**Hand-over after the customer visit: positioning table**

The customer builds small assembly and test machines. They want a motor-driven positioning table: one straight, level axis that carries a fixture to and fro. It is sold without a motor.

- **Travel:** 600 mm stroke and 1.5 m/s top speed, with the motor turning no faster than 900 rpm.
- **Payload:** 27 kg centred, or 18 kg with its centre of mass 100 mm out to one side.
- **Accuracy:** returns to a position within ±0.2 mm. The fixture's height changes by no more than 0.1 mm over the stroke.
- **Room:** 1,000 mm long, 160 mm wide without the motor, 80 mm high to the fixture's seat. At most 15 kg, so that one fitter can place it.
- **Machine base (exists):** ten M5 screws come up from below in two rows 72 mm apart, at 0, 85, 377.5, 670 and 755 mm along the travel.
- **Fixture (exists):** four M5 screws, 108 mm apart along the travel and 85 mm across.
- **Motor (customer's):** a stepper with a 60 mm square frame, 8 mm shaft, 36 mm pilot and four M4 screws on a 50 mm square. It gives 1.66 N m at low speed and must start 27 kg at 2.4 m/s². Some machines will get a stronger motor with the same screws and a 50 mm pilot. The drive must then bear 3.9 N m, for 27 kg at 7.5 m/s².
- **Controller (customer's):** 24 V, with NPN inputs for a limit at each end, a pre-origin and an origin. The limits and the pre-origin must open when tripped, so that a broken wire stops the axis. Its cable ends in a 12-pole M12 plug.
- **Surroundings:** indoors, clean and dry, with no chips or coolant. The customer's guard keeps hands away.
- **Volume and cost:** 300 a year, at a factory cost below 1,200 euros each without motor.

---

**What the shaft has to pull**

Top speed and motor speed fix the feed: 1,500 mm/s at 15 turns a second is 100 mm a turn, a pitch radius of 15.9 mm. I estimate the slide at 1.2 kg, so 28.2 kg moves, and I allow 0.5 N m for seals, bearings and belt.

- Stepper: 28.2 × 2.4 = 68 N, say 70 N with the belt and the turning parts. 70 × 0.0159 + 0.5 = 1.61 N m, against 1.66 available.
- Stronger motor: 28.2 × 7.5 × 0.0159 + 0.5 = 3.9 N m, or 245 N at the belt.

**A belt, because of the 100 mm**

A ball screw of 20 mm lead would have to turn at 4,500 rpm, five times the limit. A rack would put the motor and its cable on the slide. A toothed belt with fixed pulleys gives the feed directly: 20 teeth of 5 mm. It also costs less than a long screw. I take a 25 mm AT5 belt in polyurethane with steel cords.

Each run is set to 300 N. If nearly the whole loop is on the pulling side, the slack side still keeps 300 − 245 = 55 N. If the pulling side is short, it reaches 545 N.

**Two rails with the belt between them**

One central rail above the belt loop is the simpler guide. But a 13 mm floor, 33.6 mm over the belt's backs, a 24 mm guide and 10 mm of fixture thread make 80.6 mm before any clearance. Two size 15 rails 80 mm apart let the belt run between them, and the slide's top comes to 70 mm.

The overhung 18 kg puts 177 × 140 / 80 = 310 N on the near rail, 155 N a block, and lifts the far rail by 133 N. The blocks are rated at 11.6 kN, so height and span choose them, not load.

**A bed that is also the cable duct**

The bed's section is about 2,450 mm². Over 810 mm that is 5.3 kg in aluminium; in steel it would weigh 15.6 kg, more than the whole table may. At 300 a year I extrude it in 6061-T6, which saves milling the channel from solid, and mill only the base, the rail seats with their shoulders, and the ends. One rail lies against a shoulder. The other has 0.5 mm of room and is set parallel to it. A 6 × 6 mm groove in the channel takes the sensor leads.

**A slide that reaches out through slots**

The fixture's 108 × 85 mm pattern calls for two raised strips, 13 mm wide. They pass through 16 mm slots between a fixed bridge cover and two side covers, with 1.5 mm on each side. The bridge is an extrusion with a tee rib, and the slide passes 3 mm under the rib. The side covers are one bent 5052 sheet part used twice.

The slide is milled from 6061 plate. A keel locates the near pair of blocks, and sixteen M4 screws hold all four.

**Belt ends laid in from above**

An endless belt could only be changed by taking the drive apart. I use an open length. Each end lies in eight grooves of a toothed clamp, in an open bay of the slide, under a keeper with four M3 screws. At 545 N each tooth carries 68 N.

**Drive end**

Two 6001 bearings sit in one through bore, on both sides of the pulley. The one on the sensor side is held by a circlip and a cap; the other floats. A nut clamps pulley, spacers and inner rings on a 12 mm C45 shaft.

The belt pulls with up to 545 + 300 = 845 N, midway between bearing centres 48 mm apart: 422 × 24 = 10.1 N m. Counted as the 9.5 mm round that the keyway leaves, the shaft sees 120 MPa in bending.

The housing is milled from a block, so both bearing seats and the motor bracket's register are bored in one holding. The bracket has a bore for the 50 mm pilot. A loose turned ring reduces it to 36 mm for the stepper. A 32 mm Oldham coupling, rated 4.5 N m, would have only 1.15 times the stronger motor's 3.9 N m, too little for a table that reverses all day. A 30 mm jaw coupling with a 98 Shore A spider is rated 12.5 N m and turns in the same 34 mm bore. It bears only about 0.1 mm of offset, so the bracket's pilot bore is held to 0.05 mm on its register. The register's diameters in housing and bracket, and the ring's outside, still have only the general ±0.3 mm; before release they need a close fit such as H7/g6. The coupling lies mostly in the housing and reaches 12 mm into the bracket. Its motor-side clamp screw lies 16 mm behind the motor face, so the shaft should be at least 20 mm long.

**Idler end**

The idler pulley runs on two 6900 bearings and a 10 mm C45 axle in a milled C45 fork. When the slide is driven towards the idler, both runs there tighten to about 400 N, so the axle carries about 800 N. Two M4 screws in the end plate draw the fork, with 3 mm of travel each way. Two M5 screws lock it.

**Stops, sensors and wires**

Two urethane buffers stand at each end, 8 mm and 5 mm past the stroke. A pair takes about 8 J at half its length, which is 27 kg at 0.75 m/s.

Three slot sensors in the bed's channel read a flag under the slide: two limits, 0.5 mm outside the stroke, and the pre-origin. The fourth reads a slit disc on the shaft, so the origin repeats every 100 mm and the pre-origin picks the right turn. No wire moves. Four sensors with three contacts each fill the 12-pole socket, and the sensors draw 4 × 15 = 60 mA. Flag, disc and sensor brackets are laser-cut DC01 steel, which needs no tooling.

**Putting it together**

1. Dowels, rails and drive housing go on the bed.
2. The pulley is lowered into the housing and the shaft pushed through it. Motor bracket, origin sensor and disc follow.
3. The three long leads go plugs first through the housing's front wall into the groove, and their socket is screwed on behind them. Bed sensors and clips follow.
4. The blocks run on from the idler end, then fork, end plate and buffers.
5. The slide goes on, and the belt is threaded, clamped and tensioned.
6. Sensor cover, coupling, lid, side covers and bridge close it.

Retensioning needs no cover off: the draw screws face outwards, and a hex key reaches the lock screws through the slots. A belt change starts with the bridge's four screws.

**Against the brief**

- Stroke 600 mm: met. The buffers leave 613 mm.
- 1.5 m/s at 900 rpm: met by the gearing. With 27 kg on the stepper it is missed: at 2.4 m/s² the stroke allows √(2.4 × 0.6) = 1.2 m/s. Full speed takes 1.5² / 0.6 = 3.75 m/s², so machines that need it with 27 kg must get the stronger motor, with more than 28.2 × 3.75 × 0.0159 + 0.5 = 2.2 N m up to 900 rpm; how much more depends on the friction, which is still to be measured. Stepper torque at speed is to be tested.
- 27 kg centred, 18 kg at 100 mm: met. The worst block carries 155 N at rest. At 7.5 m/s² the overhung load adds 18 × 7.5 × 0.1 / 0.066 / 2 = 102 N sideways, still far below 11.6 kN.
- 2.4 m/s² on the stepper: 1.61 of 1.66 N m. That margin hangs on my friction allowance, so it is to be tested.
- 3.9 N m: met by belt, shaft and coupling. The belt's 545 N stay below the 1,000 N and more that its cords bear, and 68 N a tooth below about 88. The keyway's notch raises the full shaft's 60 MPa about 2.5 times, to 150, against some 280 for C45 in reversed bending. Doubled for the constant reversing, 3.9 becomes 7.8 N m, against the coupling's 12.5. With 3 kN in its M4 screw, the clamp holds 0.15 × 3,000 × 0.012 = 5.4 N m on the drive shaft. The model lacks the stronger motor, whose shaft has still to be asked for. It must be at least 10 mm thick, where the clamp holds 4.5 N m, and another shaft size needs another hub. Those 4.5 N m are only 1.15 times the 3.9 and hang on the friction of 0.15 that I assume, so the clamp is to be tested for slip. A shaft thicker than 10 mm must end within 22 mm of the motor face, short of the spider; a longer one needs a deeper bracket.
- ±0.2 mm and 0.1 mm in height: to be tested. First the bed's rail seats need a parallelism tolerance to its base.
- Size: met. 900 of 1,000 mm long, 142.4 of 160 mm wide over screw heads and motor face, 70 of 80 mm high. The customer's plug stands out further; its room is still to be agreed.
- Mass: met, about 12 of 15 kg.
- Base, fixture and motor patterns: met. The bed has its ten M5 at the given places in rows 72 mm apart, the slide four M5 at 108 × 85 mm, the bracket four M4 at 50 × 50 mm.
- Signals and M12 plug: met. The limits and the pre-origin open when the flag blocks them. The order of the contacts is still to be checked with the customer.
- Clean, dry room: met. The slots are open above the rails, so the table is unfit for chips.
- 300 a year: met by these processes; the two extrusions need dies.
- 1,200 euros: not costed; quotes must settle it before release. The belt, the extruded bed, the shared side cover and the untooled sheet parts serve it.

Two weak spots remain. The buffers cannot stop 27 kg and the slide at 1.5 m/s, which is about 32 J; the controller must brake by its own count. That fails in a power cut, so the ends still need shock absorbers for at least 32 J. And about 25 N pressed on the middle of the bridge brings its rib down to the slide if its ends act as hinges, so it needs a stiffer section.

design.py (build123d, millimetres) builds the pieces and their assembly, and ends with product, the parts list, where each made piece names the folder of its shop programs. Its other words: bodies: what moves as one, the first standing still; joins: how the copies of a body hold; joints: a tree, each at 0 in the pose drawn; flexible: thin and springy; stops: copies that meet at the end of a range; couples: gears, screws, belts and cables; cables: drawn only; order: each copy with the way it comes from, and how far; show: about six seconds of the product at work; stands: false if it is held, hung or bolted down; mounted: what a wall, door or bench holds; beside: lies by the product; in_place: wound, tied or threaded where it sits; carries: the load of its use; yearly: how many are made in a year; spec: the ratings, loads, sizes and flows of such a product; tools: tool points with their payload; tolerances: datums, sizes and fits that matter, by piece. Part 1 of 2:

FILE: design.py
"""Belt-driven positioning table, 120 size, 600 mm stroke. x runs from the idler end to the drive end; the motor face looks along -y."""
import math

from build123d import *


SIDES = (-1, 1)
PITCH = {2: 0.4, 3: 0.5, 4: 0.7, 5: 0.8}  # ISO metric coarse threads
TAP_DRILL = {3: 2.5, 4: 3.3, 5: 4.2}
CLEAR = {3: 3.4, 4: 4.5, 5: 5.5}
COUNTERBORE = {3: (6.5, 3.4), 4: (8, 4.4), 5: (9.5, 5.4)}  # across and deep, for ISO 4762 heads
RUN_OUT = 2  # pitches drilled past a blind thread
DRILL_POINT = 140
LEAD_IN = 0.5
SHEET, BEND_R = 1.5, 1.5

# The table as a whole
LENGTH, HEIGHT, WIDTH = 900, 70, 120
STROKE, OVERTRAVEL = 600, (8, 5)  # from the stroke's ends to the buffers, at the idler end and the drive end
TRAVEL_FROM = 80  # the slide's edge where the stroke begins
SLIDE_X = 372.5
BODY_Y = WIDTH / 2 - SHEET  # the faces that the side covers lie on
END_H, END_Z0 = 65, 0.5  # the end pieces stand clear of the mounting plane
END_Z1 = END_Z0 + END_H
SHAFT_X, SHAFT_Z = LENGTH - END_H / 2, END_Z0 + END_H / 2
IDLER_X = 40
PLATE_T, BED_L = 10, 810
HOUSING_X = PLATE_T + BED_L

# Size 15 ball guides
RAIL_Y, RAIL_W, RAIL_H, RAIL_WAIST = 40, 15, 15, 11
RAIL_X, RAIL_L, RAIL_END, RAIL_PITCH, RAIL_HOLES = 58, 760, 30, 60, 13
RAIL_SINK, RAIL_SCREW_DEEP = 6, 9
RAIL_XS = [RAIL_X + RAIL_END + k * RAIL_PITCH for k in range(RAIL_HOLES)]
BLOCK_W, BLOCK_H, BLOCK_GAP, BLOCK_L = 34, 24, 4.5, 44.2
BLOCK_PITCH, BLOCK_HOLES, BLOCK_DEEP, BLOCK_PLAY = 66, 26, 8, 0.1
CAP_L, CAP_INSET, SEAL_T, NIPPLE_Z = 10.4, 0.5, 1.5, 19.5
CAP_SCREW_Y, CAP_SCREW_SUNK, CAP_SCREW_DEEP = 13, 2.2, 5

# Bed
FOOT_Y, FOOT_Z = 62, 18
SEAT_Z = 28
CHANNEL_Y, FLOOR_Z = 29.5, 13
SHOULDER_H, FOLLOWER_GAP = 3, 0.5  # the near rail lies against its shoulder, the far one is set parallel to it
SHOULDER_YS = (RAIL_Y - RAIL_W / 2, RAIL_Y - RAIL_W / 2 - FOLLOWER_GAP)
DUCT_W, DUCT_D = 6, 6  # groove for the sensor leads
SIDE_GROOVE_Z, SIDE_GROOVE_W, SIDE_GROOVE_D = 23.5, 3.4, 2  # the side covers' threads are tapped in its floor
PROFILE_R = 0.5
MOUNT_XS, MOUNT_Y, MOUNT_DEEP = (37.5, 122.5, 415, 707.5, 792.5), 36, 10  # ten M5 from below
END_SCREWS = [(s * 45, z) for s in SIDES for z in (7, 23)]  # y and z of the four M5 at each end
END_SCREW_DEEP = 9.3
DOWEL_D, DOWEL_L, DOWEL_IN_BED, DOWEL_ROOM = 4, 12, 7, 1  # ISO 2338
DOWEL_PRESS_D, DOWEL_SLIP_D = DOWEL_D - 0.02, DOWEL_D + 0.02  # reamed, in the bed and in the end pieces
DOWEL_PILOT, DOWEL_LEAD = 3.8, 0.3
DOWEL_SEAT = DOWEL_L - DOWEL_IN_BED + DOWEL_ROOM  # deep, in the end pieces
DOWEL_SLOT_RUN = 1  # the far dowel only clocks its end piece
DOWELS = [(s * 35, 15) for s in SIDES]

# AT5 belt and its two pulleys
BELT_PITCH, BELT_W, BELT_BACK, BELT_LAND = 5, 25, 0.9, 0.6  # back and land from the pitch line
TOOTH_H, TOOTH_TIP, TOOTH_FLANK = 1.2, 2.5, 25
BELT_TENSION = 300  # newtons in each run
TEETH = 20  # 100 mm a turn
FEED = TEETH * BELT_PITCH / 360  # mm a degree
PITCH_R = TEETH * BELT_PITCH / (2 * math.pi)
PULLEY_OD, PULLEY_FACE = 30.6, 27
PULLEY_GROOVE_W, PULLEY_TIP_R = 2.7, 0.5  # the AT5 groove at its floor, and the radius that the belt's tooth enters over
FLANGE_D, FLANGE_T, FLANGE_FLARE, FLANGE_FLARE_FROM = 36, 1.5, 0.5, 31
PULLEY_HALF = PULLEY_FACE / 2 + FLANGE_T

# Slide
SLIDE_L, SLIDE_W, SLIDE_T = 120, 115, 6
SLIDE_Z = SEAT_Z + BLOCK_H
SCREW_SEAT_Z = SLIDE_Z + SLIDE_T
DECK_Y, DECK_Z = 30, SCREW_SEAT_Z + COUNTERBORE[4][1]  # between the bridge's hems; the screws' heads are sunk in it
RIB_WAY_Y, RIB_WAY_Z = 10.5, 55.5  # channel for the bridge's rib; the slide passes 3 under rib, hems and sheet
STRIP_W, STRIP_EDGE = 13, 0.5
LOAD_HOLES, LOAD_DEEP = (108, 85), 10  # four M5
STRIP_Y = LOAD_HOLES[1] / 2
CLAMP_Z = 48.3  # the belt's land
KEEL_Y, KEEL_Z = (BLOCK_W / 2 - RAIL_Y, RAIL_Y - BLOCK_W / 2 - FOLLOWER_GAP), 47  # the near blocks lie against it
BLOCK_SCREWS = [(a * BLOCK_PITCH / 2 + b * BLOCK_HOLES / 2, c * RAIL_Y + d * BLOCK_HOLES / 2) for a in SIDES for b in SIDES for c in SIDES for d in SIDES]
SUNK_BLOCK_SCREWS = [(x, y) for x, y in BLOCK_SCREWS if abs(y) < DECK_Y]

# Belt clamp: each end of the belt is laid in eight of its grooves from above, in an open bay of the slide, and a keeper is screwed over it
CLAMP_TEETH, CLAMP_W, CLAMP_T, CLAMP_FLANK, CLAMP_SCREW_Y = 24, 38, 8, 30, 16
CLAMP_L, CLAMP_BACK_Z = CLAMP_TEETH * BELT_PITCH, CLAMP_Z - CLAMP_T
CLAMP_SCREWS = [(a * 10, b * CLAMP_SCREW_Y) for a in SIDES for b in SIDES]
WEB_L, BAY_Y, BAY_R = 40, CLAMP_W / 2 + 0.2, 6.5  # the web lies between the two bays
BELT_WAY_W, BELT_WAY_D = BELT_W + 0.5, 3  # takes the belt's spare ends under the web
KEEPER_X, KEEPER_L, KEEPER_T, KEEPER_R = 40, 39, 4.5, 7
KEEPER_WAY_D = BELT_LAND + BELT_BACK - 0.1  # centres the belt and squeezes its back
KEEPER_HOLES = [(a * 12.5, b * CLAMP_SCREW_Y) for a in SIDES for b in SIDES]
KEEPER_SCREWS = [(s * KEEPER_X + x, y) for s in SIDES for x, y in KEEPER_HOLES]

# Covers
COVER_L, COVER_GAP = 835, 1.5  # the gap on each side of a strip
COVER_Z, COVER_END_GAP = FOOT_Z + 0.5, 0.4  # the side covers clear the bed's foot and the motor bracket
LIP_Y = STRIP_Y + STRIP_W / 2 + COVER_GAP
BRIDGE_Y, BRIDGE_T, BRIDGE_R = STRIP_Y - STRIP_W / 2 - COVER_GAP, 2, 1
HEM_W, HEM_H = 2.5, 4
RIB_T, RIB_H, RIB_FOOT_W = 2.5, 7, 16  # a tee under the bridge's middle
RIB_X = (PLATE_T + 1, HOUSING_X - 1)  # it is cut away over the end pieces
GROOVE_Y, GROOVE_D = (BRIDGE_Y - HEM_W - 0.5, BRIDGE_Y + 0.5), 5  # the end pieces take the bridge's hems
TOP_SCREW_XS, BRIDGE_SCREW_Y, LIP_SCREW_Y, TOP_SCREW_DEEP = (5, COVER_L - 5), 27.5, 54, 9.5
SIDE_SCREW_XS, SIDE_HOLE = (83, 382, 760), 3.8  # the holes allow for the bend
SIDE_SCREWS = [(x, -1) for x in SIDE_SCREW_XS] + [(COVER_L - x, 1) for x in SIDE_SCREW_XS[::-1]]  # x and side

# Tensioner and idler
DRAW_Y, DRAW_DEEP, DRAW_TRAVEL = 35.5, 12, 3  # two M4 draw the fork towards the end plate
FORK_BACK, FORK_FRONT, FORK_Y = PLATE_T + DRAW_TRAVEL - IDLER_X, 12, 54  # from the idler's axis
FORK_Z0, FORK_Z1, FORK_KEEL_Y = 21, 38, CHANNEL_Y - 0.5
FORK_THROAT, FORK_GAP_Y, FORK_R = -20.5, 17, 4.5
LOCK_X, LOCK_Y, LOCK_DEEP = -4, 47, 10.5
IDLER_BEARING = (10, 22, 6, 13.8)  # 6900: bore, outside, width, inner ring
IDLER_BEARING_Y, IDLER_BORE, IDLER_SHOULDER_D = 6, IDLER_BEARING[1] - 0.01, 19  # the turning outer rings are pressed in, M7, up to a shoulder between them
IDLER_OUT_Y, IDLER_FLOAT = IDLER_BEARING_Y + IDLER_BEARING[2], 0.2  # on each side
IDLER_SPACER = (13.5, IDLER_BEARING[0] + 0.1, FORK_GAP_Y - IDLER_OUT_Y - IDLER_FLOAT)  # outside, bore, length; between an inner ring and the fork's cheek
AXLE_HALF, AXLE_D = 28.5, IDLER_BEARING[0] - 0.01
AXLE_FLAT, AXLE_FLAT_FROM, AXLE_SCREW_Y = 3, 16, 23
AXLE_SEAT_W = IDLER_BEARING[0] + 0.1

# Drive shaft
DRIVE_BEARING = (12, 28, 8, 17.1)  # 6001
DRIVE_BEARING_Y, DRIVE_FLOAT = 20, 0.1
DRIVE_CIRCLIP = (29.4, 1.2, 1.3, 4.8, 2.9, 5.4)  # DIN 472 28 x 1.2
BEARING_OUT_Y = DRIVE_BEARING_Y + DRIVE_BEARING[2]
SHAFT_D = DRIVE_BEARING[0]
SHAFT_PRESS_D, SHAFT_SLIP_D = SHAFT_D + 0.01, SHAFT_D - 0.01  # m5 for the floating bearing, g5 for what the nut clamps
HOLD_HEX, HOLD_DEEP, HOLD_PILOT = 6.1, 6, (6.2, 8)  # a 6 mm key holds the shaft while its nut is tightened
COLLAR_D, COLLAR_Y, SHAFT_END_Y = 16, -33.5, -44.3
RELIEF_D, RELIEF_Y, NUT_THREAD_Y, NUT_PITCH = 10.4, (27, 29), 36, 1  # ISO 4035 M12 x 1
NOSE_D, NOSE_DEEP = 10, 8.5
KEY_W, KEY_L, KEY_IN_SHAFT, KEY_IN_HUB = 4, 20, 2.5, 1.8  # DIN 6885 A
SHAFT_SPACER = (COLLAR_D, SHAFT_D + 0.1, DRIVE_BEARING_Y - PULLEY_HALF)  # outside, bore, length
COUPLING_D, HUB_L, CENTRE_L, MOTOR_SHAFT_D = 30, 11, 13, 8
SPIDER_ARM, SPIDER_CORE, SPIDER_BORE, JAW_GAP = 6, 15, 10.5, 1  # the gap lies between a hub's jaws and the other hub
PINCH_OFFSET, PINCH_FROM_END, PINCH_SEAT = 10, 4.5, 2.5  # the hubs' clamp screws
COUPLING_END_Y = COLLAR_Y - 2 * HUB_L - CENTRE_L
PINCH_YS = (COLLAR_Y - PINCH_FROM_END, COUPLING_END_Y + PINCH_FROM_END)

# Drive housing; x from the shaft's axis
FRONT, REAR = HOUSING_X - SHAFT_X, LENGTH - SHAFT_X - 1.7  # the lid's screw heads stay within the table's length
HOUSING_FAR_Y, SEAM = 50.5, 1
WINDOW_Y, WINDOW_Z, WINDOW_R = 17.5, (12, 58), 4.5
POCKET_X, POCKET_Y, POCKET_R = (-29.5, 22.5), 16.5, 6.5  # leaves the circlip a land of 2.3
COUPLING_ROOM_D = 34
END_SCREW_WALL, END_SCREW_WAY_D, PINCH_WAY_D = 12, 9, 4
ROOM_X, ROOM_Z, ROOM_Y = (-34.5, 23), (5, 57.5), BEARING_OUT_Y + DRIVE_FLOAT  # for the origin sensor
WELL, WELL_D, WELL_Y = (-25.5, 14), 17, 20  # the leads turn here into the bed's groove
LEAD_HOLE, LEAD_HOLE_D = (26, 11.5), 11  # the sensors' plugs pass it
SENSOR_COVER_Z, SOCKET_PLATE_TOP, SOCKET_PLATE_T = 29, 28.7, 2  # the cover closes the room above, the socket's plate below
COVER_SCREWS, SOCKET_PLATE_SCREWS = ([(x, z) for x in (-41.5, 26)] for z in (38, 15))
COVER_PILOT_H, COVER_PILOT_PLAY, COVER_PILOT_Z = 1, 0.2, 31
RETAINER_T, RETAINER_W, RETAINER_L, RETAINER_BORE, RETAINER_SCREW = 2, 32, 47, 23, 19.5
M3_DEEP = 7.5
LID_SCREW_Y, LID_SKIRT_Y, LID_SKIRT_Z = 23, 50.3, (1, 60)
SKIRT_X, LID_HOLE = REAR - SHEET, 3.8  # the holes allow for the bend
SOCKET = (-20, 15.5)  # M12 socket, fitted to its plate from behind
SOCKET_THREAD, SOCKET_PITCH, SOCKET_FACE, SOCKET_TAIL = 16, 1.5, 10, 7
SOCKET_FLANGE, SOCKET_NUT = (18, 3), (19, 2.8)  # across flats, and thick
SOCKET_FLAT, SOCKET_PLAY = 7, 0.1  # a flat on the thread and in the plate's hole keeps it from turning

# Motor bracket, for a 60 mm square frame
MOTOR_Y, BRACKET_GAP, BRACKET_EDGE = -80, 0.2, 1
PILOT_D, PILOT_DEEP, BRACKET_BORE = 50, 6, 46
CENTRING_RING = (PILOT_D - 0.02, 36, PILOT_DEEP - 0.1)  # outside, bore, length; centres a 60 mm stepper's 36 pilot in the 50 bore
RING_PLACE = (780, 92, 0)  # it comes loose with the table and goes in with the buyer's motor
MOTOR_HOLES, MOTOR_DEEP = [(a * 25, b * 25) for a in SIDES for b in SIDES], 8  # four M4
REGISTER_D, REGISTER_DEEP, REGISTER_PLAY = 52, 2, 0.04
REGISTER_Y = REGISTER_DEEP - BODY_Y
BRACKET_FLOOR_Y = REGISTER_Y - 4.5
BRACKET_SCREWS, BRACKET_SCREW_DEEP = [(20, 0), (0, 20), (-20, 0), (0, -20)], 6.5
TIE_HOLES, TIE_DEEP = [(-67, -10), (-67, -25)], 4.5  # two M3 for the buyer's lead clamp: y, and z from the shaft

# Stops
BUFFER_D, BUFFER_L, BUFFER_STUD = 10, 10, 10  # a pair takes 8 J at half its length, 27 kg at 0.75 m/s; buffers and posts are set with thread lock
BUFFERS = [(s * 22.5, 57.5) for s in SIDES]  # y and z at each end
BUFFER_SEAT, BUFFER_SEAT_DEEP = (8, 4.3, 5), 6.5  # outside, bore, length; the buffers bottom on these before the blocks' caps reach the housing
NIPPLE_ROOM_D, NIPPLE_ROOM_DEEP = 8, 6  # the grease nipples run into the housing's face while the buffers give
STOPS_X = (TRAVEL_FROM - OVERTRAVEL[0], TRAVEL_FROM + SLIDE_L + STROKE + OVERTRAVEL[1])
POST_L, POST_STUD, POST_DEEP, POST_FLATS = STOPS_X[0] - BUFFER_L - PLATE_T, 5.4, 6.5, (8, 26, 36)  # flats: across, from, to
POST_TAP_DEEP = BUFFER_STUD + 1.2
POST_THREAD, POST_RELIEF = 4, (3, 1.2)

# Sensors
SENSOR_W, SENSOR_H, SENSOR_T, SENSOR_SLOT = 13.4, 17, 6, 6
SENSOR_HOLES, SENSOR_HOLE_Z, LEAD_D = 8, 7.5, 2
PLUG_W, PLUG_H, PLUG_KEY, PLUG_GRIP = 7, 3.4, (1.2, 0.6), 0.04  # key: wide and high; the sensor's socket is narrower by the grip
PLUG_Z, PLUG_IN, PLUG_OUT = 2.4, 4, 5  # over the sensor's base; how far it goes in, and stands out
SENSOR_Y, SENSOR_Z = 22, 14
FLAG_T, FLAG_L, FLAG_Z, FLAG_TAB_Y = 1, 80, 26.5, 12
FLAG_SCREWS = [(s * 20, CLAMP_SCREW_Y) for s in SIDES]
LIMIT_MARGIN = 0.5  # the limits trip just outside the stroke; from full speed the buyer's controller brakes by its own count
LIMIT_XS = (TRAVEL_FROM + (SLIDE_L - FLAG_L) / 2 - LIMIT_MARGIN, TRAVEL_FROM + STROKE + (SLIDE_L + FLAG_L) / 2 + LIMIT_MARGIN)
ORIGIN_FROM_LIMIT, PRE_ORIGIN_FROM_ORIGIN = 20, 50
HOME_X = LIMIT_XS[1] - FLAG_L / 2 - ORIGIN_FROM_LIMIT  # the slide's middle at the origin
SENSOR_XS = (LIMIT_XS[0], LIMIT_XS[1] - ORIGIN_FROM_LIMIT - PRE_ORIGIN_FROM_ORIGIN, LIMIT_XS[1])
STAND_W, STAND_FOOT, STAND_H, STAND_SCREWS, STAND_TRAVEL = 14, 27, 12, (11, 19), 3
FLOOR_SCREW_Y = 19.5
STAND_XS = [x - SENSOR_T / 2 for x in SENSOR_XS]
CLIP_XS, CLIP_W = (220, 340, 460, 580), 10  # rigid plates that close the groove over the leads
FLOOR_SCREW_XS = [x - back for x in STAND_XS for back in STAND_SCREWS]
DISC_D, DISC_Y, DISC_HOLE, DISC_SLIT = 34, 40, 4.2, (1, 5.5)  # slit: wide and deep
DISC_TURN = (270 - (HOME_X - SLIDE_X) / FEED) % 360  # the slit meets its sensor, 270 degrees from the top, when the slide is at the origin
ORIGIN_X, ORIGIN_Z = -29, SHAFT_Z - SENSOR_T / 2  # the sensor's base and back
ORIGIN_STAND_X, ORIGIN_STAND_Y, ORIGIN_STAND_Z = (-30, -18), 47.5, (ORIGIN_Z - SHEET, 54.5)
ORIGIN_SCREWS = [(sum(ORIGIN_STAND_X) / 2, z) for z in (43, 50.5)]
CORNER_R = 1.5

UP, DOWN, NEAR, FAR, BACK, AHEAD = (0, 0, 1), (0, 0, -1), (0, -1, 0), (0, 1, 0), (-1, 0, 0), (1, 0, 0)
ON_BASE = (Align.CENTER, Align.CENTER, Align.MIN)


# Shared features

def facing(point, out):
    """A place whose z axis points along out."""
    return Plane(point, z_dir=out).location


def turned(outline):
    """A solid of revolution about z, from (radius, z) points."""
    with BuildPart() as solid:
        with BuildSketch(Plane.XZ):
            Polygon(*outline, align=None)
        revolve(axis=Axis.Z)
    return solid.part


def point_of(d):
    return d / 2 / math.tan(math.radians(DRILL_POINT / 2))


def drill_depth(size, deep):
    return deep + RUN_OUT * PITCH[size]


def plain_hole(d, deep):
    return turned([(0, 0), (d / 2, 0), (d / 2, -deep), (0, -deep)])


def drilled_hole(d, deep):
    return turned([(0, 0), (d / 2, 0), (d / 2, -deep), (0, -deep - point_of(d))])


def tapped_hole(size, deep):
    core, floor = TAP_DRILL[size], drill_depth(size, deep)
    return turned([(0, 0), (size / 2, 0), (size / 2, -deep), (core / 2, -deep), (core / 2, -floor), (0, -floor - point_of(core))])


def counterbored_hole(size, deep):
    across, sunk = COUNTERBORE[size]
    return turned([(0, 0), (across / 2, 0), (across / 2, -sunk), (CLEAR[size] / 2, -sunk), (CLEAR[size] / 2, -deep), (0, -deep)])


def seat_hole(d, deep, lead=LEAD_IN):
    """A bore with a lead-in at its mouth."""
    return turned([(0, 0), (d / 2 + lead, 0), (d / 2, -lead), (d / 2, -deep), (0, -deep)])


def dowel_hole(d, deep, below=DOWEL_ROOM):
    """Reamed, with a lead-in and the pilot drill's end below."""
    return seat_hole(d, deep, DOWEL_LEAD) + drilled_hole(DOWEL_PILOT, deep + below)


def dowel_slot():
    """Long along its own x, with a lead-in."""
    with BuildPart() as slot:
        with BuildSketch():
            SlotCenterToCenter(DOWEL_SLOT_RUN, DOWEL_SLIP_D)
        extrude(amount=-DOWEL_SEAT)
        with BuildSketch():
            SlotCenterToCenter(DOWEL_SLOT_RUN, DOWEL_SLIP_D + 2 * DOWEL_LEAD)
        extrude(amount=-DOWEL_LEAD, taper=45)
    return slot.part


def dowel_seats(x, out):
    """A hole for the near dowel and a slot for the far one, in the face at x."""
    sink(dowel_hole(DOWEL_SLIP_D, DOWEL_SEAT), out, [(x, *DOWELS[0])])
    with Locations(Plane((x, *DOWELS[1]), x_dir=FAR, z_dir=out).location):
        add(dowel_slot(), mode=Mode.SUBTRACT)


def sink(hole, out, points):
    """Cuts a hole at each point, in a face that looks along out."""
    with Locations(*[facing(point, out) for point in points]):
        add(hole, mode=Mode.SUBTRACT)


def patch(u, v, r=0):
    """A rectangle between two pairs of coordinates."""
    with Locations(((u[0] + u[1]) / 2, (v[0] + v[1]) / 2)):
        if r:
            RectangleRounded(abs(u[1] - u[0]), abs(v[1] - v[0]), r)
        else:
            Rectangle(abs(u[1] - u[0]), abs(v[1] - v[0]))


def across_y(y):
    """The plane at y, with x and z as its axes; it looks along -y."""
    return Plane.XZ.offset(-y)


def bent_section(corner, u_end, v_end, t):
    """A sheet bent square: its outer corner, and where its legs end along the sketch's two axes."""
    (u, v), su, sv = corner, math.copysign(1, u_end - corner[0]), math.copysign(1, v_end - corner[1])
    with BuildSketch() as section:
        Polygon((u, v), (u_end, v), (u_end, v + sv * t), (u + su * t, v + sv * t), (u + su * t, v_end), (u, v_end), align=None)
        fillet(section.vertices().sort_by_distance((u + su * t, v + sv * t, 0))[0], t)
        fillet(section.vertices().sort_by_distance((u, v, 0))[0], 2 * t)
    return section.sketch


def round_off(part, along, corners, r=CORNER_R):
    """Rounds the edges along an axis that lie nearest to the given points."""
    fillet([part.edges().filter_by(along).sort_by_distance(corner)[0] for corner in corners], r)


# Frame

def bed_outline(seat=SEAT_Z, base=0, shoulders=SHOULDER_YS):
    """The bed's section as (y, z, corner radius); the machined faces lie where the arguments say."""
    floor, low, high, r = BODY_Y - SIDE_GROOVE_D, SIDE_GROOVE_Z - SIDE_GROOVE_W / 2, SIDE_GROOVE_Z + SIDE_GROOVE_W / 2, PROFILE_R

    def half(shoulder):
        return [(FOOT_Y, base, 0), (FOOT_Y, FOOT_Z, r), (BODY_Y, FOOT_Z, 0), (BODY_Y, low, r), (floor, low, 0), (floor, high, 0), (BODY_Y, high, r),
                (BODY_Y, seat, 0), (shoulder, seat, 0), (shoulder, SEAT_Z + SHOULDER_H, 0),
                (CHANNEL_Y, SEAT_Z + SHOULDER_H, r), (CHANNEL_Y, FLOOR_Z - DUCT_D, r), (CHANNEL_Y - DUCT_W, FLOOR_Z - DUCT_D, r), (CHANNEL_Y - DUCT_W, FLOOR_Z, r)]
    return half(shoulders[1]) + [(-y, z, r) for y, z, r in half(shoulders[0])[::-1]]


def bed_holes():
    """Thread, depth and places of the tapped holes in the bed's top, from its idler end."""
    return [(4, RAIL_SCREW_DEEP, [(x - PLATE_T, s * RAIL_Y, SEAT_Z) for s in SIDES for x in RAIL_XS[::-s]]),
            (5, LOCK_DEEP, [(IDLER_X + LOCK_X - PLATE_T, s * LOCK_Y, SEAT_Z) for s in SIDES]),
            (3, M3_DEEP, [(x - PLATE_T, FLOOR_SCREW_Y, FLOOR_Z) for x in sorted([*FLOOR_SCREW_XS, *CLIP_XS])])]


def bed_side_holes(side):
    """The places of a side cover's threads, from the bed's idler end."""
    return [(x - PLATE_T, s * (BODY_Y - SIDE_GROOVE_D), SIDE_GROOVE_Z) for x, s in SIDE_SCREWS if s == side]


def make_bed():
    outline = bed_outline()
    with BuildPart() as bed:
        with BuildSketch(Plane.YZ) as section:
            Polygon(*[(y, z) for y, z, _ in outline], align=None)
            fillet([section.vertices().sort_by_distance((y, z, 0))[0] for y, z, r in outline if r], PROFILE_R)
        extrude(amount=BED_L)
        with BuildSketch(Plane.XY.offset(SEAT_Z)):  # the shoulders are cut away under the tension fork
            patch((0, RAIL_X - PLATE_T), (-BODY_Y, BODY_Y))
        extrude(amount=SHOULDER_H, mode=Mode.SUBTRACT)
        for size, deep, places in bed_holes():
            sink(tapped_hole(size, deep), UP, places)
        sink(tapped_hole(5, MOUNT_DEEP), DOWN, [(x - PLATE_T, s * MOUNT_Y, 0) for x in MOUNT_XS for s in SIDES])
        for s in SIDES:
            sink(tapped_hole(3, M3_DEEP), (0, s, 0), bed_side_holes(s))
        for x, out in ((0, BACK), (BED_L, AHEAD)):
            sink(tapped_hole(5, END_SCREW_DEEP), out, [(x, y, z) for y, z in END_SCREWS])
            sink(dowel_hole(DOWEL_PRESS_D, DOWEL_IN_BED, below=0), out, [(x, y, z) for y, z in DOWELS])
    return bed.part


def make_end_plate():
    with BuildPart() as plate:
        with BuildSketch(Plane.YZ) as face:
            patch((-BODY_Y, BODY_Y), (END_Z0, END_Z1))
            chamfer(face.vertices().group_by(Axis.Y)[-1], BEND_R)  # clears the side covers' bends
            patch((-WIDTH / 2, WIDTH / 2), (END_Z0, FOOT_Z))
        extrude(amount=PLATE_T)
        with BuildSketch(Plane.YZ):
            for s in SIDES:
                patch((s * GROOVE_Y[0], s * GROOVE_Y[1]), (END_Z1 - GROOVE_D, END_Z1))
        extrude(amount=PLATE_T, mode=Mode.SUBTRACT)
        sink(counterbored_hole(5, PLATE_T), BACK, [(0, y, z) for y, z in END_SCREWS])
        sink(counterbored_hole(4, PLATE_T), BACK, [(0, s * DRAW_Y, SHAFT_Z) for s in SIDES])
        dowel_seats(PLATE_T, AHEAD)
        sink(tapped_hole(4, POST_DEEP), AHEAD, [(PLATE_T, y, z) for y, z in BUFFERS])
        sink(tapped_hole(3, TOP_SCREW_DEEP), UP, [(TOP_SCREW_XS[0], s * y, END_Z1) for s in SIDES for y in (BRIDGE_SCREW_Y, LIP_SCREW_Y)])
    return plate.part


def make_drive_housing():
    land, top_x = END_Z1 - SHEET, TOP_SCREW_XS[1] - SHAFT_X
    with BuildPart() as housing:
        with BuildSketch(Plane.YZ.offset(FRONT)) as section:
            patch((-BODY_Y, HOUSING_FAR_Y), (END_Z0, END_Z1))
            chamfer(section.vertices().sort_by_distance((-BODY_Y, END_Z1, 0))[0], BEND_R)
            chamfer(section.vertices().sort_by_distance((HOUSING_FAR_Y, END_Z1, 0))[0], SEAM)
        extrude(amount=REAR - FRONT)
        with BuildSketch(Plane.YZ.offset(FRONT)):  # the lid's seat and the two grooves
            patch((-GROOVE_Y[1], GROOVE_Y[1]), (land, END_Z1))
            for s in SIDES:
                patch((s * GROOVE_Y[0], s * GROOVE_Y[1]), (END_Z1 - GROOVE_D, END_Z1))
        extrude(amount=REAR - FRONT, mode=Mode.SUBTRACT)
        with BuildSketch(Plane.YZ.offset(REAR)):  # the lid's skirt lies flush in the rear face
            patch((-BODY_Y, HOUSING_FAR_Y), (END_Z0, END_Z1 - GROOVE_D))
            patch((-GROOVE_Y[1], GROOVE_Y[1]), (END_Z0, END_Z1))
        extrude(amount=SKIRT_X - REAR, mode=Mode.SUBTRACT)
        chamfer(housing.edges().filter_by(Axis.Y).sort_by_distance((SKIRT_X, 0, land))[0], BEND_R)
        with BuildSketch(Plane.XY.offset(WINDOW_Z[0])):  # pulley pocket
            patch(POCKET_X, (-POCKET_Y, POCKET_Y), POCKET_R)
        extrude(amount=END_H, mode=Mode.SUBTRACT)
        with BuildSketch(Plane.YZ.offset(FRONT)):  # belt window
            patch((-WINDOW_Y, WINDOW_Y), WINDOW_Z, WINDOW_R)
        extrude(amount=POCKET_X[0] + POCKET_R - FRONT, mode=Mode.SUBTRACT)
        with BuildSketch(across_y(HOUSING_FAR_Y)):  # sensor room
            patch(ROOM_X, ROOM_Z, POCKET_R)
        extrude(amount=HOUSING_FAR_Y - ROOM_Y, mode=Mode.SUBTRACT)
        sink(seat_hole(REGISTER_D, REGISTER_DEEP), NEAR, [(0, -BODY_Y, SHAFT_Z)])
        sink(plain_hole(COUPLING_ROOM_D, BODY_Y - ROOM_Y - LEAD_IN), NEAR, [(0, -BODY_Y, SHAFT_Z)])
        sink(seat_hole(DRIVE_BEARING[1], ROOM_Y), NEAR, [(0, -ROOM_Y - LEAD_IN, SHAFT_Z)])  # both seats are one bore, 28 H7
        sink(seat_hole(DRIVE_BEARING[1], ROOM_Y), FAR, [(0, ROOM_Y, SHAFT_Z)])
        sink(plain_hole(DRIVE_CIRCLIP[0], DRIVE_CIRCLIP[2]), FAR, [(0, DRIVE_BEARING_Y + DRIVE_CIRCLIP[2] - DRIVE_CIRCLIP[1], SHAFT_Z)])
        sink(tapped_hole(3, BRACKET_SCREW_DEEP), NEAR, [(x, REGISTER_Y, SHAFT_Z + z) for x, z in BRACKET_SCREWS])
        sink(plain_hole(WELL_D, ROOM_Y - WELL_Y), FAR, [(WELL[0], ROOM_Y, WELL[1])])
        sink(tapped_hole(3, M3_DEEP), FAR, [(x, ROOM_Y, z) for x, z in [*ORIGIN_SCREWS, *[(0, SHAFT_Z + s * RETAINER_SCREW) for s in SIDES]]])
        sink(tapped_hole(3, M3_DEEP), FAR, [(x, HOUSING_FAR_Y, z) for x, z in COVER_SCREWS + SOCKET_PLATE_SCREWS])
        sink(plain_hole(CLEAR[5], END_SCREW_WALL), BACK, [(FRONT, y, z) for y, z in END_SCREWS])
        dowel_seats(FRONT, BACK)
        sink(seat_hole(LEAD_HOLE_D, WELL[0] - FRONT), BACK, [(FRONT, *LEAD_HOLE)])
        sink(tapped_hole(4, BUFFER_SEAT_DEEP), BACK, [(FRONT, y, z) for y, z in BUFFERS])
        sink(plain_hole(NIPPLE_ROOM_D, NIPPLE_ROOM_DEEP), BACK, [(FRONT, s * RAIL_Y, SEAT_Z + NIPPLE_Z) for s in SIDES])
        sink(plain_hole(END_SCREW_WAY_D, REAR - FRONT - END_SCREW_WALL), AHEAD, [(REAR, y, z) for y, z in END_SCREWS])
        sink(drilled_hole(PINCH_WAY_D, REAR - PINCH_OFFSET + 2), AHEAD, [(REAR, PINCH_YS[0], SHAFT_Z + PINCH_OFFSET)])
        sink(tapped_hole(3, TOP_SCREW_DEEP), AHEAD, [(SKIRT_X, s * LID_SCREW_Y, SHAFT_Z) for s in SIDES])
        sink(tapped_hole(3, TOP_SCREW_DEEP), UP, [(top_x, -LIP_SCREW_Y, END_Z1)])
        sink(tapped_hole(3, M3_DEEP), UP, [(top_x, s * BRIDGE_SCREW_Y, land) for s in SIDES])
    return housing.part


def make_motor_bracket():
    back = -BODY_Y - BRACKET_GAP
    with BuildPart() as bracket:
        with BuildSketch(across_y(back)) as square:
            Rectangle(END_H, END_H)
            chamfer(square.vertices(), BRACKET_EDGE)
        extrude(amount=back - MOTOR_Y)
        chamfer(bracket.faces().sort_by(Axis.Y)[0].edges(), BRACKET_EDGE)
        with BuildSketch(across_y(REGISTER_Y)):
            Circle((REGISTER_D - REGISTER_PLAY) / 2)
        extrude(amount=REGISTER_Y - back)
        chamfer(bracket.faces().sort_by(Axis.Y)[-1].edges(), LEAD_IN)
        sink(seat_hole(PILOT_D, PILOT_DEEP, BRACKET_EDGE), NEAR, [(0, MOTOR_Y, 0)])  # motor pilot, 50 H7
        sink(plain_hole(BRACKET_BORE, BRACKET_FLOOR_Y - MOTOR_Y), NEAR, [(0, MOTOR_Y, 0)])
        sink(plain_hole(COUPLING_ROOM_D, REGISTER_Y - MOTOR_Y), NEAR, [(0, MOTOR_Y, 0)])
        sink(tapped_hole(4, MOTOR_DEEP), NEAR, [(x, MOTOR_Y, z) for x, z in MOTOR_HOLES])
        sink(plain_hole(CLEAR[3], REGISTER_Y - BRACKET_FLOOR_Y), FAR, [(x, REGISTER_Y, z) for x, z in BRACKET_SCREWS])
        sink(tapped_hole(3, TIE_DEEP), BACK, [(-END_H / 2, y, z) for y, z in TIE_HOLES])
        sink(drilled_hole(PINCH_WAY_D, END_H / 2 - PINCH_OFFSET + 2), AHEAD, [(END_H / 2, PINCH_YS[1], PINCH_OFFSET)])
    return bracket.part


def pilot_sizes():
    """The sensor cover's pilot in the sensor room: x, z and corner radius."""
    play = COVER_PILOT_PLAY
    return (ROOM_X[0] + play, ROOM_X[1] - play), (COVER_PILOT_Z, ROOM_Z[1] - play), POCKET_R


def make_sensor_cover():
    with BuildPart() as cover:
        with BuildSketch(Plane.YZ.offset(FRONT)) as section:
            patch((HOUSING_FAR_Y, BODY_Y), (SENSOR_COVER_Z, END_Z1))
            chamfer(section.vertices().sort_by_distance((BODY_Y, END_Z1, 0))[0], BEND_R)
            chamfer(section.vertices().sort_by_distance((HOUSING_FAR_Y, END_Z1, 0))[0], SEAM)
        extrude(amount=REAR - FRONT)
        with BuildSketch(across_y(HOUSING_FAR_Y)):
            patch(*pilot_sizes())
        extrude(amount=COVER_PILOT_H)
        sink(counterbored_hole(3, BODY_Y - HOUSING_FAR_Y), FAR, [(x, BODY_Y, z) for x, z in COVER_SCREWS])
        sink(tapped_hole(3, TOP_SCREW_DEEP), UP, [(TOP_SCREW_XS[1] - SHAFT_X, LIP_SCREW_Y, END_Z1)])
    return cover.part


def socket_section(play=0):
    """The socket's thread, with its flat on top."""
    with BuildSketch() as section:
        Circle(SOCKET_THREAD / 2 + play)
        with Locations((0, SOCKET_FLAT + play)):
            Rectangle(SOCKET_THREAD, SOCKET_THREAD, align=(Align.CENTER, Align.MIN), mode=Mode.SUBTRACT)
    return section.sketch


def make_socket_plate():
    """Flat, with the socket's hole at the origin."""
    with BuildPart() as plate:
        with BuildSketch():
            with Locations((-SOCKET[0], -SOCKET[1])):
                patch((FRONT, REAR), (END_Z0, SOCKET_PLATE_TOP), CORNER_R)
                with Locations(*SOCKET_PLATE_SCREWS):
                    Circle(CLEAR[3] / 2, mode=Mode.SUBTRACT)
            add(socket_section(SOCKET_PLAY), mode=Mode.SUBTRACT)
        extrude(amount=SOCKET_PLATE_T)
    return plate.part


def make_housing_lid():
    with BuildPart() as lid:
        with BuildSketch(Plane.XZ):
            add(bent_section((REAR, END_Z1), FRONT, LID_SKIRT_Z[1], SHEET))
        extrude(amount=GROOVE_Y[0], both=True)
        with BuildSketch(Plane.YZ.offset(REAR)):  # the skirt closes the screwdriver holes
            patch((-LID_SKIRT_Y, LID_SKIRT_Y), LID_SKIRT_Z, CORNER_R)
        extrude(amount=-SHEET)
        sink(plain_hole(LID_HOLE, SHEET), UP, [(TOP_SCREW_XS[1] - SHAFT_X, s * BRIDGE_SCREW_Y, END_Z1) for s in SIDES])
        sink(plain_hole(LID_HOLE, SHEET), AHEAD, [(REAR, s * LID_SCREW_Y, SHAFT_Z) for s in SIDES])
    return lid.part


def bridge_outline():
    """The bridge cover's section as (y, z, corner radius), from its underside."""
    web, foot, shelf, r = RIB_T / 2, RIB_FOOT_W / 2, RIB_T - RIB_H, PROFILE_R
    half = [(foot, -RIB_H, r), (foot, shelf, r), (web, shelf, r), (web, 0, r),
            (BRIDGE_Y - HEM_W, 0, 0), (BRIDGE_Y - HEM_W, -HEM_H, r), (BRIDGE_Y, -HEM_H, r), (BRIDGE_Y, BRIDGE_T, BRIDGE_R)]
    return half + [(-y, z, r) for y, z, r in half[::-1]]


def make_bridge_cover():
    outline = bridge_outline()
    with BuildPart() as bridge:
        with BuildSketch(Plane.YZ) as section:
            Polygon(*[(y, z) for y, z, _ in outline], align=None)
            for radius in (PROFILE_R, BRIDGE_R):
                fillet([section.vertices().sort_by_distance((y, z, 0))[0] for y, z, r in outline if r == radius], radius)
        extrude(amount=COVER_L)
        with BuildSketch():
            for ends in ((0, RIB_X[0]), (RIB_X[1], COVER_L)):
                patch(ends, (-RIB_FOOT_W, RIB_FOOT_W))
        extrude(amount=-RIB_H, mode=Mode.SUBTRACT)
        sink(plain_hole(CLEAR[3], BRIDGE_T), UP, [(x, s * BRIDGE_SCREW_Y, BRIDGE_T) for x in TOP_SCREW_XS for s in SIDES])
    return bridge.part


def make_side_cover():
    """The near cover; the far one is the same piece turned end for end."""
    with BuildPart() as cover:
        with BuildSketch(Plane.YZ.offset(COVER_END_GAP)):
            add(bent_section((-WIDTH / 2, END_Z1 + SHEET), -LIP_Y, COVER_Z, SHEET))
        extrude(amount=COVER_L - 2 * COVER_END_GAP)
        sink(plain_hole(SIDE_HOLE, SHEET), NEAR, [(x, -WIDTH / 2, SIDE_GROOVE_Z) for x in SIDE_SCREW_XS])
        sink(plain_hole(CLEAR[3], SHEET), UP, [(x, -LIP_SCREW_Y, END_Z1 + SHEET) for x in TOP_SCREW_XS])
    return cover.part


def make_stop_post():
    r, stud, (neck, relief), (across, start, end) = BUFFER_D / 2, POST_THREAD / 2, POST_RELIEF, POST_FLATS
    with BuildPart() as post:
        add(turned([(0, -POST_STUD), (stud - LEAD_IN, -POST_STUD), (stud, LEAD_IN - POST_STUD), (stud, -relief), (neck / 2, -relief), (neck / 2, 0), (r, 0),
                    (r, POST_L - LEAD_IN), (r - LEAD_IN, POST_L), (0, POST_L)]))
        sink(tapped_hole(4, POST_TAP_DEEP), UP, [(0, 0, POST_L)])
        with BuildSketch(Plane.XZ):  # spanner flats
            for s in SIDES:
                patch((s * across / 2, s * BUFFER_D), (start, end))
        extrude(amount=BUFFER_D, both=True, mode=Mode.SUBTRACT)
    return post.part


# Slide

def make_slide():
    with BuildPart() as slide:
        with BuildSketch(Plane.YZ):
            patch((-SLIDE_W / 2, SLIDE_W / 2), (SLIDE_Z, SCREW_SEAT_Z))
            patch((-DECK_Y, DECK_Y), (SCREW_SEAT_Z, DECK_Z))
            patch(KEEL_Y, (KEEL_Z, SLIDE_Z))
            for s in SIDES:
                patch((s * STRIP_Y - STRIP_W / 2, s * STRIP_Y + STRIP_W / 2), (SCREW_SEAT_Z, HEIGHT))
        extrude(amount=SLIDE_L / 2, both=True)
        chamfer(slide.edges().group_by(Axis.Z)[-1], STRIP_EDGE)
        with BuildSketch(Plane.YZ):  # the clamp's seat, and the ways for the belt and the bridge's rib
            patch((-BAY_Y, BAY_Y), (KEEL_Z, CLAMP_Z))
            patch((-BELT_WAY_W / 2, BELT_WAY_W / 2), (CLAMP_Z, CLAMP_Z + BELT_WAY_D))
            patch((-RIB_WAY_Y, RIB_WAY_Y), (RIB_WAY_Z, DECK_Z))
        extrude(amount=SLIDE_L / 2, both=True, mode=Mode.SUBTRACT)
        with BuildSketch(Plane.XY.offset(KEEL_Z)):  # the keepers' bays
            for s in SIDES:
                patch((s * WEB_L / 2, s * SLIDE_L), (-BAY_Y, BAY_Y), BAY_R)
        extrude(amount=DECK_Z - KEEL_Z, mode=Mode.SUBTRACT)
        sink(tapped_hole(5, LOAD_DEEP), UP, [(a * LOAD_HOLES[0] / 2, b * STRIP_Y, HEIGHT) for a in SIDES for b in SIDES])
        sink(plain_hole(CLEAR[4], SCREW_SEAT_Z - CLAMP_Z), UP, [(x, y, SCREW_SEAT_Z) for x, y in BLOCK_SCREWS + CLAMP_SCREWS])
        sink(plain_hole(*COUNTERBORE[4]), UP, [(x, y, DECK_Z) for x, y in SUNK_BLOCK_SCREWS + CLAMP_SCREWS])
    return slide.part


def make_belt_clamp():
    """Its toothed face lies on z = 0. Flanks of 30 degrees, for the AT5 tooth's 25"""
    mouth = TOOTH_TIP / 2 + TOOTH_H * math.tan(math.radians(CLAMP_FLANK))
    with BuildPart() as clamp:
        Box(CLAMP_L, CLAMP_W, CLAMP_T, align=(Align.CENTER, Align.CENTER, Align.MAX))
        with BuildSketch(Plane.XZ):
            with GridLocations(BELT_PITCH, 1, CLAMP_TEETH, 1):
                Polygon((-mouth, 0), (-TOOTH_TIP / 2, -TOOTH_H), (TOOTH_TIP / 2, -TOOTH_H), (mouth, 0), align=None)
        extrude(amount=CLAMP_W / 2, both=True, mode=Mode.SUBTRACT)
        sink(plain_hole(4, CLAMP_T), UP, [(x, y, 0) for x, y in CLAMP_SCREWS])
        sink(plain_hole(3, CLAMP_T), UP, [(x, y, 0) for x, y in KEEPER_SCREWS + FLAG_SCREWS])
    return clamp.part


def make_belt_keeper():
    """It stands on the clamp at z = 0."""
    way = BELT_WAY_W / 2
    half = [(way + LEAD_IN, 0), (way, LEAD_IN), (way, KEEPER_WAY_D)]
    with BuildPart() as keeper:
        with BuildSketch():
            RectangleRounded(KEEPER_L, CLAMP_W, KEEPER_R)
        extrude(amount=KEEPER_T)
        with BuildSketch(Plane.YZ):
            Polygon(*half, *[(-y, z) for y, z in half[::-1]], align=None)
        extrude(amount=KEEPER_L / 2, both=True, mode=Mode.SUBTRACT)
        sink(plain_hole(CLEAR[3], KEEPER_T), DOWN, [(x, y, 0) for x, y in KEEPER_HOLES])
    return keeper.part


def make_sensor_flag():
    with BuildPart() as flag:
        with BuildSketch(Plane.YZ):
            add(bent_section((SENSOR_Y + FLAG_T / 2, CLAMP_BACK_Z), FLAG_TAB_Y, FLAG_Z, FLAG_T))
        extrude(amount=FLAG_L / 2, both=True)
        round_off(flag, Axis.Y, [(s * FLAG_L / 2, SENSOR_Y, FLAG_Z) for s in SIDES])
        sink(plain_hole(CLEAR[3], FLAG_T), UP, [(x, y, CLAMP_BACK_Z) for x, y in FLAG_SCREWS])
    return flag.part


# Drive and idler; round pieces lie along their own z, which is the table's y

def make_drive_shaft():
    c, slip, press, seat, nose_y = LEAD_IN, SHAFT_SLIP_D / 2, SHAFT_PRESS_D / 2, SHAFT_D / 2, DISC_Y - FLAG_T / 2
    with BuildPart() as shaft:
        add(turned([(0, SHAFT_END_Y), (slip - c, SHAFT_END_Y), (slip, SHAFT_END_Y + c), (slip, COLLAR_Y), (COLLAR_D / 2, COLLAR_Y), (COLLAR_D / 2, -BEARING_OUT_Y),
                    (press, -BEARING_OUT_Y), (press, -DRIVE_BEARING_Y), (slip, -DRIVE_BEARING_Y), (slip, RELIEF_Y[0]), (RELIEF_D / 2, RELIEF_Y[0]), (RELIEF_D / 2, RELIEF_Y[1]),
                    (seat, RELIEF_Y[1]), (seat, NUT_THREAD_Y - seat + NOSE_D / 2), (NOSE_D / 2, NUT_THREAD_Y), (NOSE_D / 2, nose_y), (0, nose_y)]))
        sink(tapped_hole(4, NOSE_DEEP), UP, [(0, 0, nose_y)])
        sink(drilled_hole(*HOLD_PILOT), DOWN, [(0, 0, SHAFT_END_Y)])
        with BuildSketch(Plane.XY.offset(SHAFT_END_Y)):
            RegularPolygon(HOLD_HEX / 2, 6, major_radius=False)
        extrude(amount=HOLD_DEEP, mode=Mode.SUBTRACT)
        with BuildSketch(Plane.YZ.offset(seat - KEY_IN_SHAFT)):
            SlotOverall(KEY_L, KEY_W, rotation=90)
        extrude(amount=KEY_IN_SHAFT, mode=Mode.SUBTRACT)
    return shaft.part


def plain_ring(outside, bore, length):
    """With a lead-in at both ends of its bore."""
    with BuildPart() as ring:
        Cylinder(outside / 2, length, align=ON_BASE)
        Hole(bore / 2)
        chamfer(ring.edges().filter_by(GeomType.CIRCLE).group_by(SortBy.RADIUS)[0], LEAD_IN)
    return ring.part


def make_shaft_spacer():
    return plain_ring(*SHAFT_SPACER)


def make_idler_spacer():
    return plain_ring(*IDLER_SPACER)


def make_centring_ring():
    return plain_ring(*CENTRING_RING)


def make_bearing_cap():
    with BuildPart() as cap:
        with BuildSketch():
            SlotOverall(RETAINER_L, RETAINER_W)
            Circle(RETAINER_BORE / 2, mode=Mode.SUBTRACT)
            with GridLocations(2 * RETAINER_SCREW, 1, 2, 1):
                Circle(CLEAR[3] / 2, mode=Mode.SUBTRACT)
        extrude(amount=RETAINER_T)
    return cap.part


def make_idler_axle():
    with BuildPart() as axle:
        Cylinder(AXLE_D / 2, 2 * AXLE_HALF)
        chamfer(axle.edges().filter_by(GeomType.CIRCLE), LEAD_IN)
        with BuildSketch(Plane.XZ):  # the flats that lie in the fork
            for s in SIDES:
                patch((-AXLE_D, -AXLE_FLAT), (s * AXLE_FLAT_FROM, s * AXLE_HALF))
        extrude(amount=AXLE_D, both=True, mode=Mode.SUBTRACT)
        sink(plain_hole(4, AXLE_D), BACK, [(-AXLE_FLAT, 0, s * AXLE_SCREW_Y) for s in SIDES])
    return axle.part


def make_tension_fork():
    with BuildPart() as fork:
        with BuildSketch(Plane.YZ.offset(FORK_BACK)):
            patch((-FORK_Y, FORK_Y), (SEAT_Z, FORK_Z1))
            patch((-FORK_KEEL_Y, FORK_KEEL_Y), (FORK_Z0, SEAT_Z))
        extrude(amount=FORK_FRONT - FORK_BACK)
        with BuildSketch(Plane.XY.offset(FORK_Z0)):
            patch((FORK_THROAT, FORK_FRONT + FORK_R), (-FORK_GAP_Y, FORK_GAP_Y), FORK_R)
            with Locations(*[(LOCK_X, s * LOCK_Y) for s in SIDES]):
                SlotCenterToCenter(2 * DRAW_TRAVEL, CLEAR[5])
        extrude(amount=FORK_Z1 - FORK_Z0, mode=Mode.SUBTRACT)
        with BuildSketch(Plane.XY.offset(SHAFT_Z - AXLE_FLAT)):
            SlotCenterToCenter(2 * AXLE_HALF, AXLE_SEAT_W, rotation=90)
        extrude(amount=FORK_Z1 - FORK_Z0, mode=Mode.SUBTRACT)
        sink(plain_hole(CLEAR[4], FORK_Z1 - FORK_Z0), DOWN, [(0, s * AXLE_SCREW_Y, FORK_Z0) for s in SIDES])
        sink(tapped_hole(4, DRAW_DEEP), BACK, [(FORK_BACK, s * DRAW_Y, SHAFT_Z) for s in SIDES])
    return fork.part


# Sheet pieces of the sensors

def make_sensor_bracket():
    """The sensor lies against x = 0; the foot stands on z = 0."""
    with BuildPart() as bracket:
        with BuildSketch(Plane.XZ):
            add(bent_section((0, 0), -STAND_FOOT, STAND_H, SHEET))
        extrude(amount=STAND_W / 2, both=True)
        round_off(bracket, Axis.Z, [(-STAND_FOOT, s * STAND_W / 2, 0) for s in SIDES])
        with BuildSketch():
            with Locations((-sum(STAND_SCREWS) / 2, FLOOR_SCREW_Y - SENSOR_Y)):
                SlotCenterToCenter(STAND_SCREWS[1] - STAND_SCREWS[0] + 2 * STAND_TRAVEL, CLEAR[3])
        extrude(amount=SHEET, mode=Mode.SUBTRACT)
        sink(plain_hole(CLEAR[3], SHEET), AHEAD, [(0, s * SENSOR_HOLES / 2, SENSOR_Z - FLOOR_Z + SENSOR_HOLE_Z) for s in SIDES])
    return bracket.part


def make_origin_bracket():
    with BuildPart() as bracket:
        with BuildSketch(Plane.YZ.offset(ORIGIN_STAND_X[0])):
            add(bent_section((ROOM_Y, ORIGIN_STAND_Z[0]), ORIGIN_STAND_Y, ORIGIN_STAND_Z[1], SHEET))
        extrude(amount=ORIGIN_STAND_X[1] - ORIGIN_STAND_X[0])
        round_off(bracket, Axis.Y, [(x, ROOM_Y, ORIGIN_STAND_Z[1]) for x in ORIGIN_STAND_X])
        sink(plain_hole(CLEAR[3], SHEET), NEAR, [(x, ROOM_Y, z) for x, z in ORIGIN_SCREWS])
        sink(plain_hole(CLEAR[3], SHEET), UP, [(ORIGIN_X + SENSOR_HOLE_Z, DISC_Y + s * SENSOR_HOLES / 2, ORIGIN_Z) for s in SIDES])
    return bracket.part


def make_origin_disc():
    with BuildPart() as disc:
        with BuildSketch():
            Circle(DISC_D / 2)
            Circle(DISC_HOLE / 2, mode=Mode.SUBTRACT)
            with Locations((DISC_D / 2, 0)):
                Rectangle(2 * DISC_SLIT[1], DISC_SLIT[0], mode=Mode.SUBTRACT)
        extrude(amount=FLAG_T)
    return disc.part

def make_lead_clip():
    """Its screw is at the origin; its long end lies over the bed's groove, against the wall."""
    with BuildPart() as clip:
        with BuildSketch():
            patch((-CLIP_W / 2, CLIP_W / 2), (SENSOR_Y - STAND_W / 2 - FLOOR_SCREW_Y, SENSOR_Y + STAND_W / 2 - FLOOR_SCREW_Y), CORNER_R)
            Circle(CLEAR[3] / 2, mode=Mode.SUBTRACT)
        extrude(amount=SHEET)
    return clip.part


# Bought units

def rail_section(play=0):
    w, waist, h = RAIL_W / 2 + play, RAIL_WAIST / 2 + play, RAIL_H + play
    half = [(w - 0.5, 0), (w, 0.5), (w, 6.5), (waist, 8.5), (waist, 10), (w, 12), (w, h - 1.5), (w - 1.5, h)]
    with BuildSketch() as section:
        Polygon(*half, *[(-y, z) for y, z in half[::-1]], align=None)
    return section.sketch


def make_guide_rail():
    with BuildPart() as rail:
        with BuildSketch(Plane.YZ):
            add(rail_section())
        extrude(amount=RAIL_L)
        with Locations(*[(x - RAIL_X, 0, RAIL_H) for x in RAIL_XS]):
            CounterBoreHole(CLEAR[4] / 2, COUNTERBORE[4][0] / 2, RAIL_SINK)
    return rail.part


def make_guide_block():
    with BuildPart() as block:
        with BuildSketch(Plane.YZ) as section:
            patch((-BLOCK_W / 2, BLOCK_W / 2), (BLOCK_GAP, BLOCK_H))
            chamfer(section.vertices().group_by(Axis.Y)[-1], 0.8)
            add(rail_section(BLOCK_PLAY), mode=Mode.SUBTRACT)
            with Locations((0, BLOCK_H)):  # relief between the two ground lands
                Rectangle(12, 0.6, mode=Mode.SUBTRACT)
        extrude(amount=BLOCK_L / 2, both=True)
        sink(plain_hole(4, BLOCK_DEEP), UP, [(a * BLOCK_HOLES / 2, b * BLOCK_HOLES / 2, BLOCK_H) for a in SIDES for b in SIDES])
        for a in SIDES:
            sink(plain_hole(2, CAP_SCREW_DEEP), (a, 0, 0), [(a * BLOCK_L / 2, b * CAP_SCREW_Y, NIPPLE_Z) for b in SIDES])
    return block.part


def make_block_end_cap():
    """Ball return and end seal; it lies against the block at x = 0."""
    w, top = BLOCK_W / 2 - CAP_INSET, BLOCK_H - CAP_INSET
    with BuildPart() as cap:
        with BuildSketch(Plane.YZ) as section:
            patch((-w, w), (BLOCK_GAP, top))
            chamfer(section.vertices().group_by(Axis.Y)[-1], 1)
        extrude(amount=CAP_L - SEAL_T)
        with BuildSketch(Plane.YZ):
            patch((CAP_INSET - w, w - CAP_INSET), (BLOCK_GAP, top - CAP_INSET), 1)
        extrude(amount=CAP_L)
        with BuildSketch(Plane.YZ):
            add(rail_section(BLOCK_PLAY))
        extrude(amount=CAP_L, mode=Mode.SUBTRACT)
        sink(plain_hole(4, 5), AHEAD, [(CAP_L, 0, NIPPLE_Z)])
        for d, deep in ((4.2, CAP_SCREW_SUNK), (2.2, CAP_L)):
            sink(plain_hole(d, deep), AHEAD, [(CAP_L, s * CAP_SCREW_Y, NIPPLE_Z) for s in SIDES])
        for s in SIDES:  # side grease ports
            sink(plain_hole(3, 1), (0, s, 0), [(CAP_L / 2 - 1, s * w, BLOCK_GAP + 3)])
    return cap.part


def make_grease_nipple():
    with BuildPart() as nipple:
        add(turned([(0, -4), (2, -4), (2, 1.5), (1.3, 2.5), (1.9, 3.8), (1.2, 5), (0, 5)]))
        with BuildSketch():
            RegularPolygon(2.25, 6, major_radius=False)
        extrude(amount=1.5)
    return nipple.part


def tooth_outline(tip, high):
    """An AT5 tooth or groove as points, with its tip on y = 0."""
    root = tip / 2 + high * math.tan(math.radians(TOOTH_FLANK))
    return [(-root, high), (-tip / 2, 0), (tip / 2, 0), (root, high)]


def flanged_pulley():
    """Not yet bored; a tooth stands on +x."""
    face, r = PULLEY_FACE / 2, PULLEY_OD / 2
    with BuildPart() as pulley:
        with BuildSketch() as teeth:
            Circle(r)
            with PolarLocations(r - TOOTH_H, TEETH, start_angle=180 / TEETH):
                Polygon(*tooth_outline(PULLEY_GROOVE_W, 2 * TOOTH_H), rotation=-90, align=None, mode=Mode.SUBTRACT)
            fillet(teeth.vertices().sort_by_distance((0, 0, 0))[2 * TEETH:], PULLEY_TIP_R)
        extrude(amount=face, both=True)
        for s in SIDES:
            add(turned([(0, s * face), (FLANGE_FLARE_FROM / 2, s * face), (FLANGE_D / 2, s * (face + FLANGE_FLARE)), (FLANGE_D / 2, s * PULLEY_HALF), (0, s * PULLEY_HALF)]))
    return pulley.part


def make_drive_pulley():
    with BuildPart() as pulley:
        add(flanged_pulley())
        for s in SIDES:
            sink(seat_hole(SHAFT_D, PULLEY_HALF), (0, 0, s), [(0, 0, s * PULLEY_HALF)])
        with BuildSketch():  # keyway, DIN 6885
            patch((0, SHAFT_D / 2 + KEY_IN_HUB), (-KEY_W / 2, KEY_W / 2))
        extrude(amount=PULLEY_HALF, both=True, mode=Mode.SUBTRACT)
    return pulley.part


def make_idler_pulley():
    with BuildPart() as pulley:
        add(flanged_pulley())
        Hole(IDLER_SHOULDER_D / 2)
        for s in SIDES:
            sink(seat_hole(IDLER_BORE, PULLEY_HALF - IDLER_BEARING_Y), (0, 0, s), [(0, 0, s * PULLEY_HALF)])
    return pulley.part


def on_belt(s):
    """The place s along the pitch line from the top of the idler, with its y axis out of the loop."""
    run, wrap = SHAFT_X - IDLER_X, math.pi * PITCH_R
    half, along = divmod(s, run + wrap)
    place = Pos(min(along, run) - run / 2, 0) * Rot(0, 0, -math.degrees(max(along - run, 0) / PITCH_R)) * Pos(0, PITCH_R)
    return Pos(run / 2, 0) * Rot(0, 0, 180 * half) * place


def make_timing_belt():
    """An open length whose ends butt under the slide's web; drawn without that joint"""
    run = SHAFT_X - IDLER_X
    tips = [on_belt(k * BELT_PITCH) * Pos(0, -BELT_LAND - TOOTH_H) for k in range(round(2 * run / BELT_PITCH) + TEETH)]
    inside = [(tip * Pos(*point)).position for tip in tips for point in tooth_outline(TOOTH_TIP, TOOTH_H)]
    with BuildPart() as belt:
        with BuildSketch(Plane.XZ):
            with Locations((run / 2, 0)):
                SlotCenterToCenter(run, 2 * (PITCH_R + BELT_BACK))
            Polygon(*inside[::-1], align=None, mode=Mode.SUBTRACT)
        extrude(amount=BELT_W / 2, both=True)
    return belt.part


def make_inner_ring(bearing):
    bore, _, width, ring = bearing
    return turned([(bore / 2 + 0.3, 0), (ring / 2, 0), (ring / 2, width), (bore / 2 + 0.3, width), (bore / 2, width - 0.3), (bore / 2, 0.3)])


def make_outer_ring(bearing):
    """With its balls and seals."""
    _, outside, width, ring = bearing
    r, shoulder, seal = outside / 2, outside / 2 - (outside - ring) / 5, ring / 2 + 0.05
    return turned([(seal, 0.3), (shoulder, 0.3), (shoulder, 0), (r - 0.3, 0), (r, 0.3), (r, width - 0.3), (r - 0.3, width), (shoulder, width), (shoulder, width - 0.3), (seal, width - 0.3)])
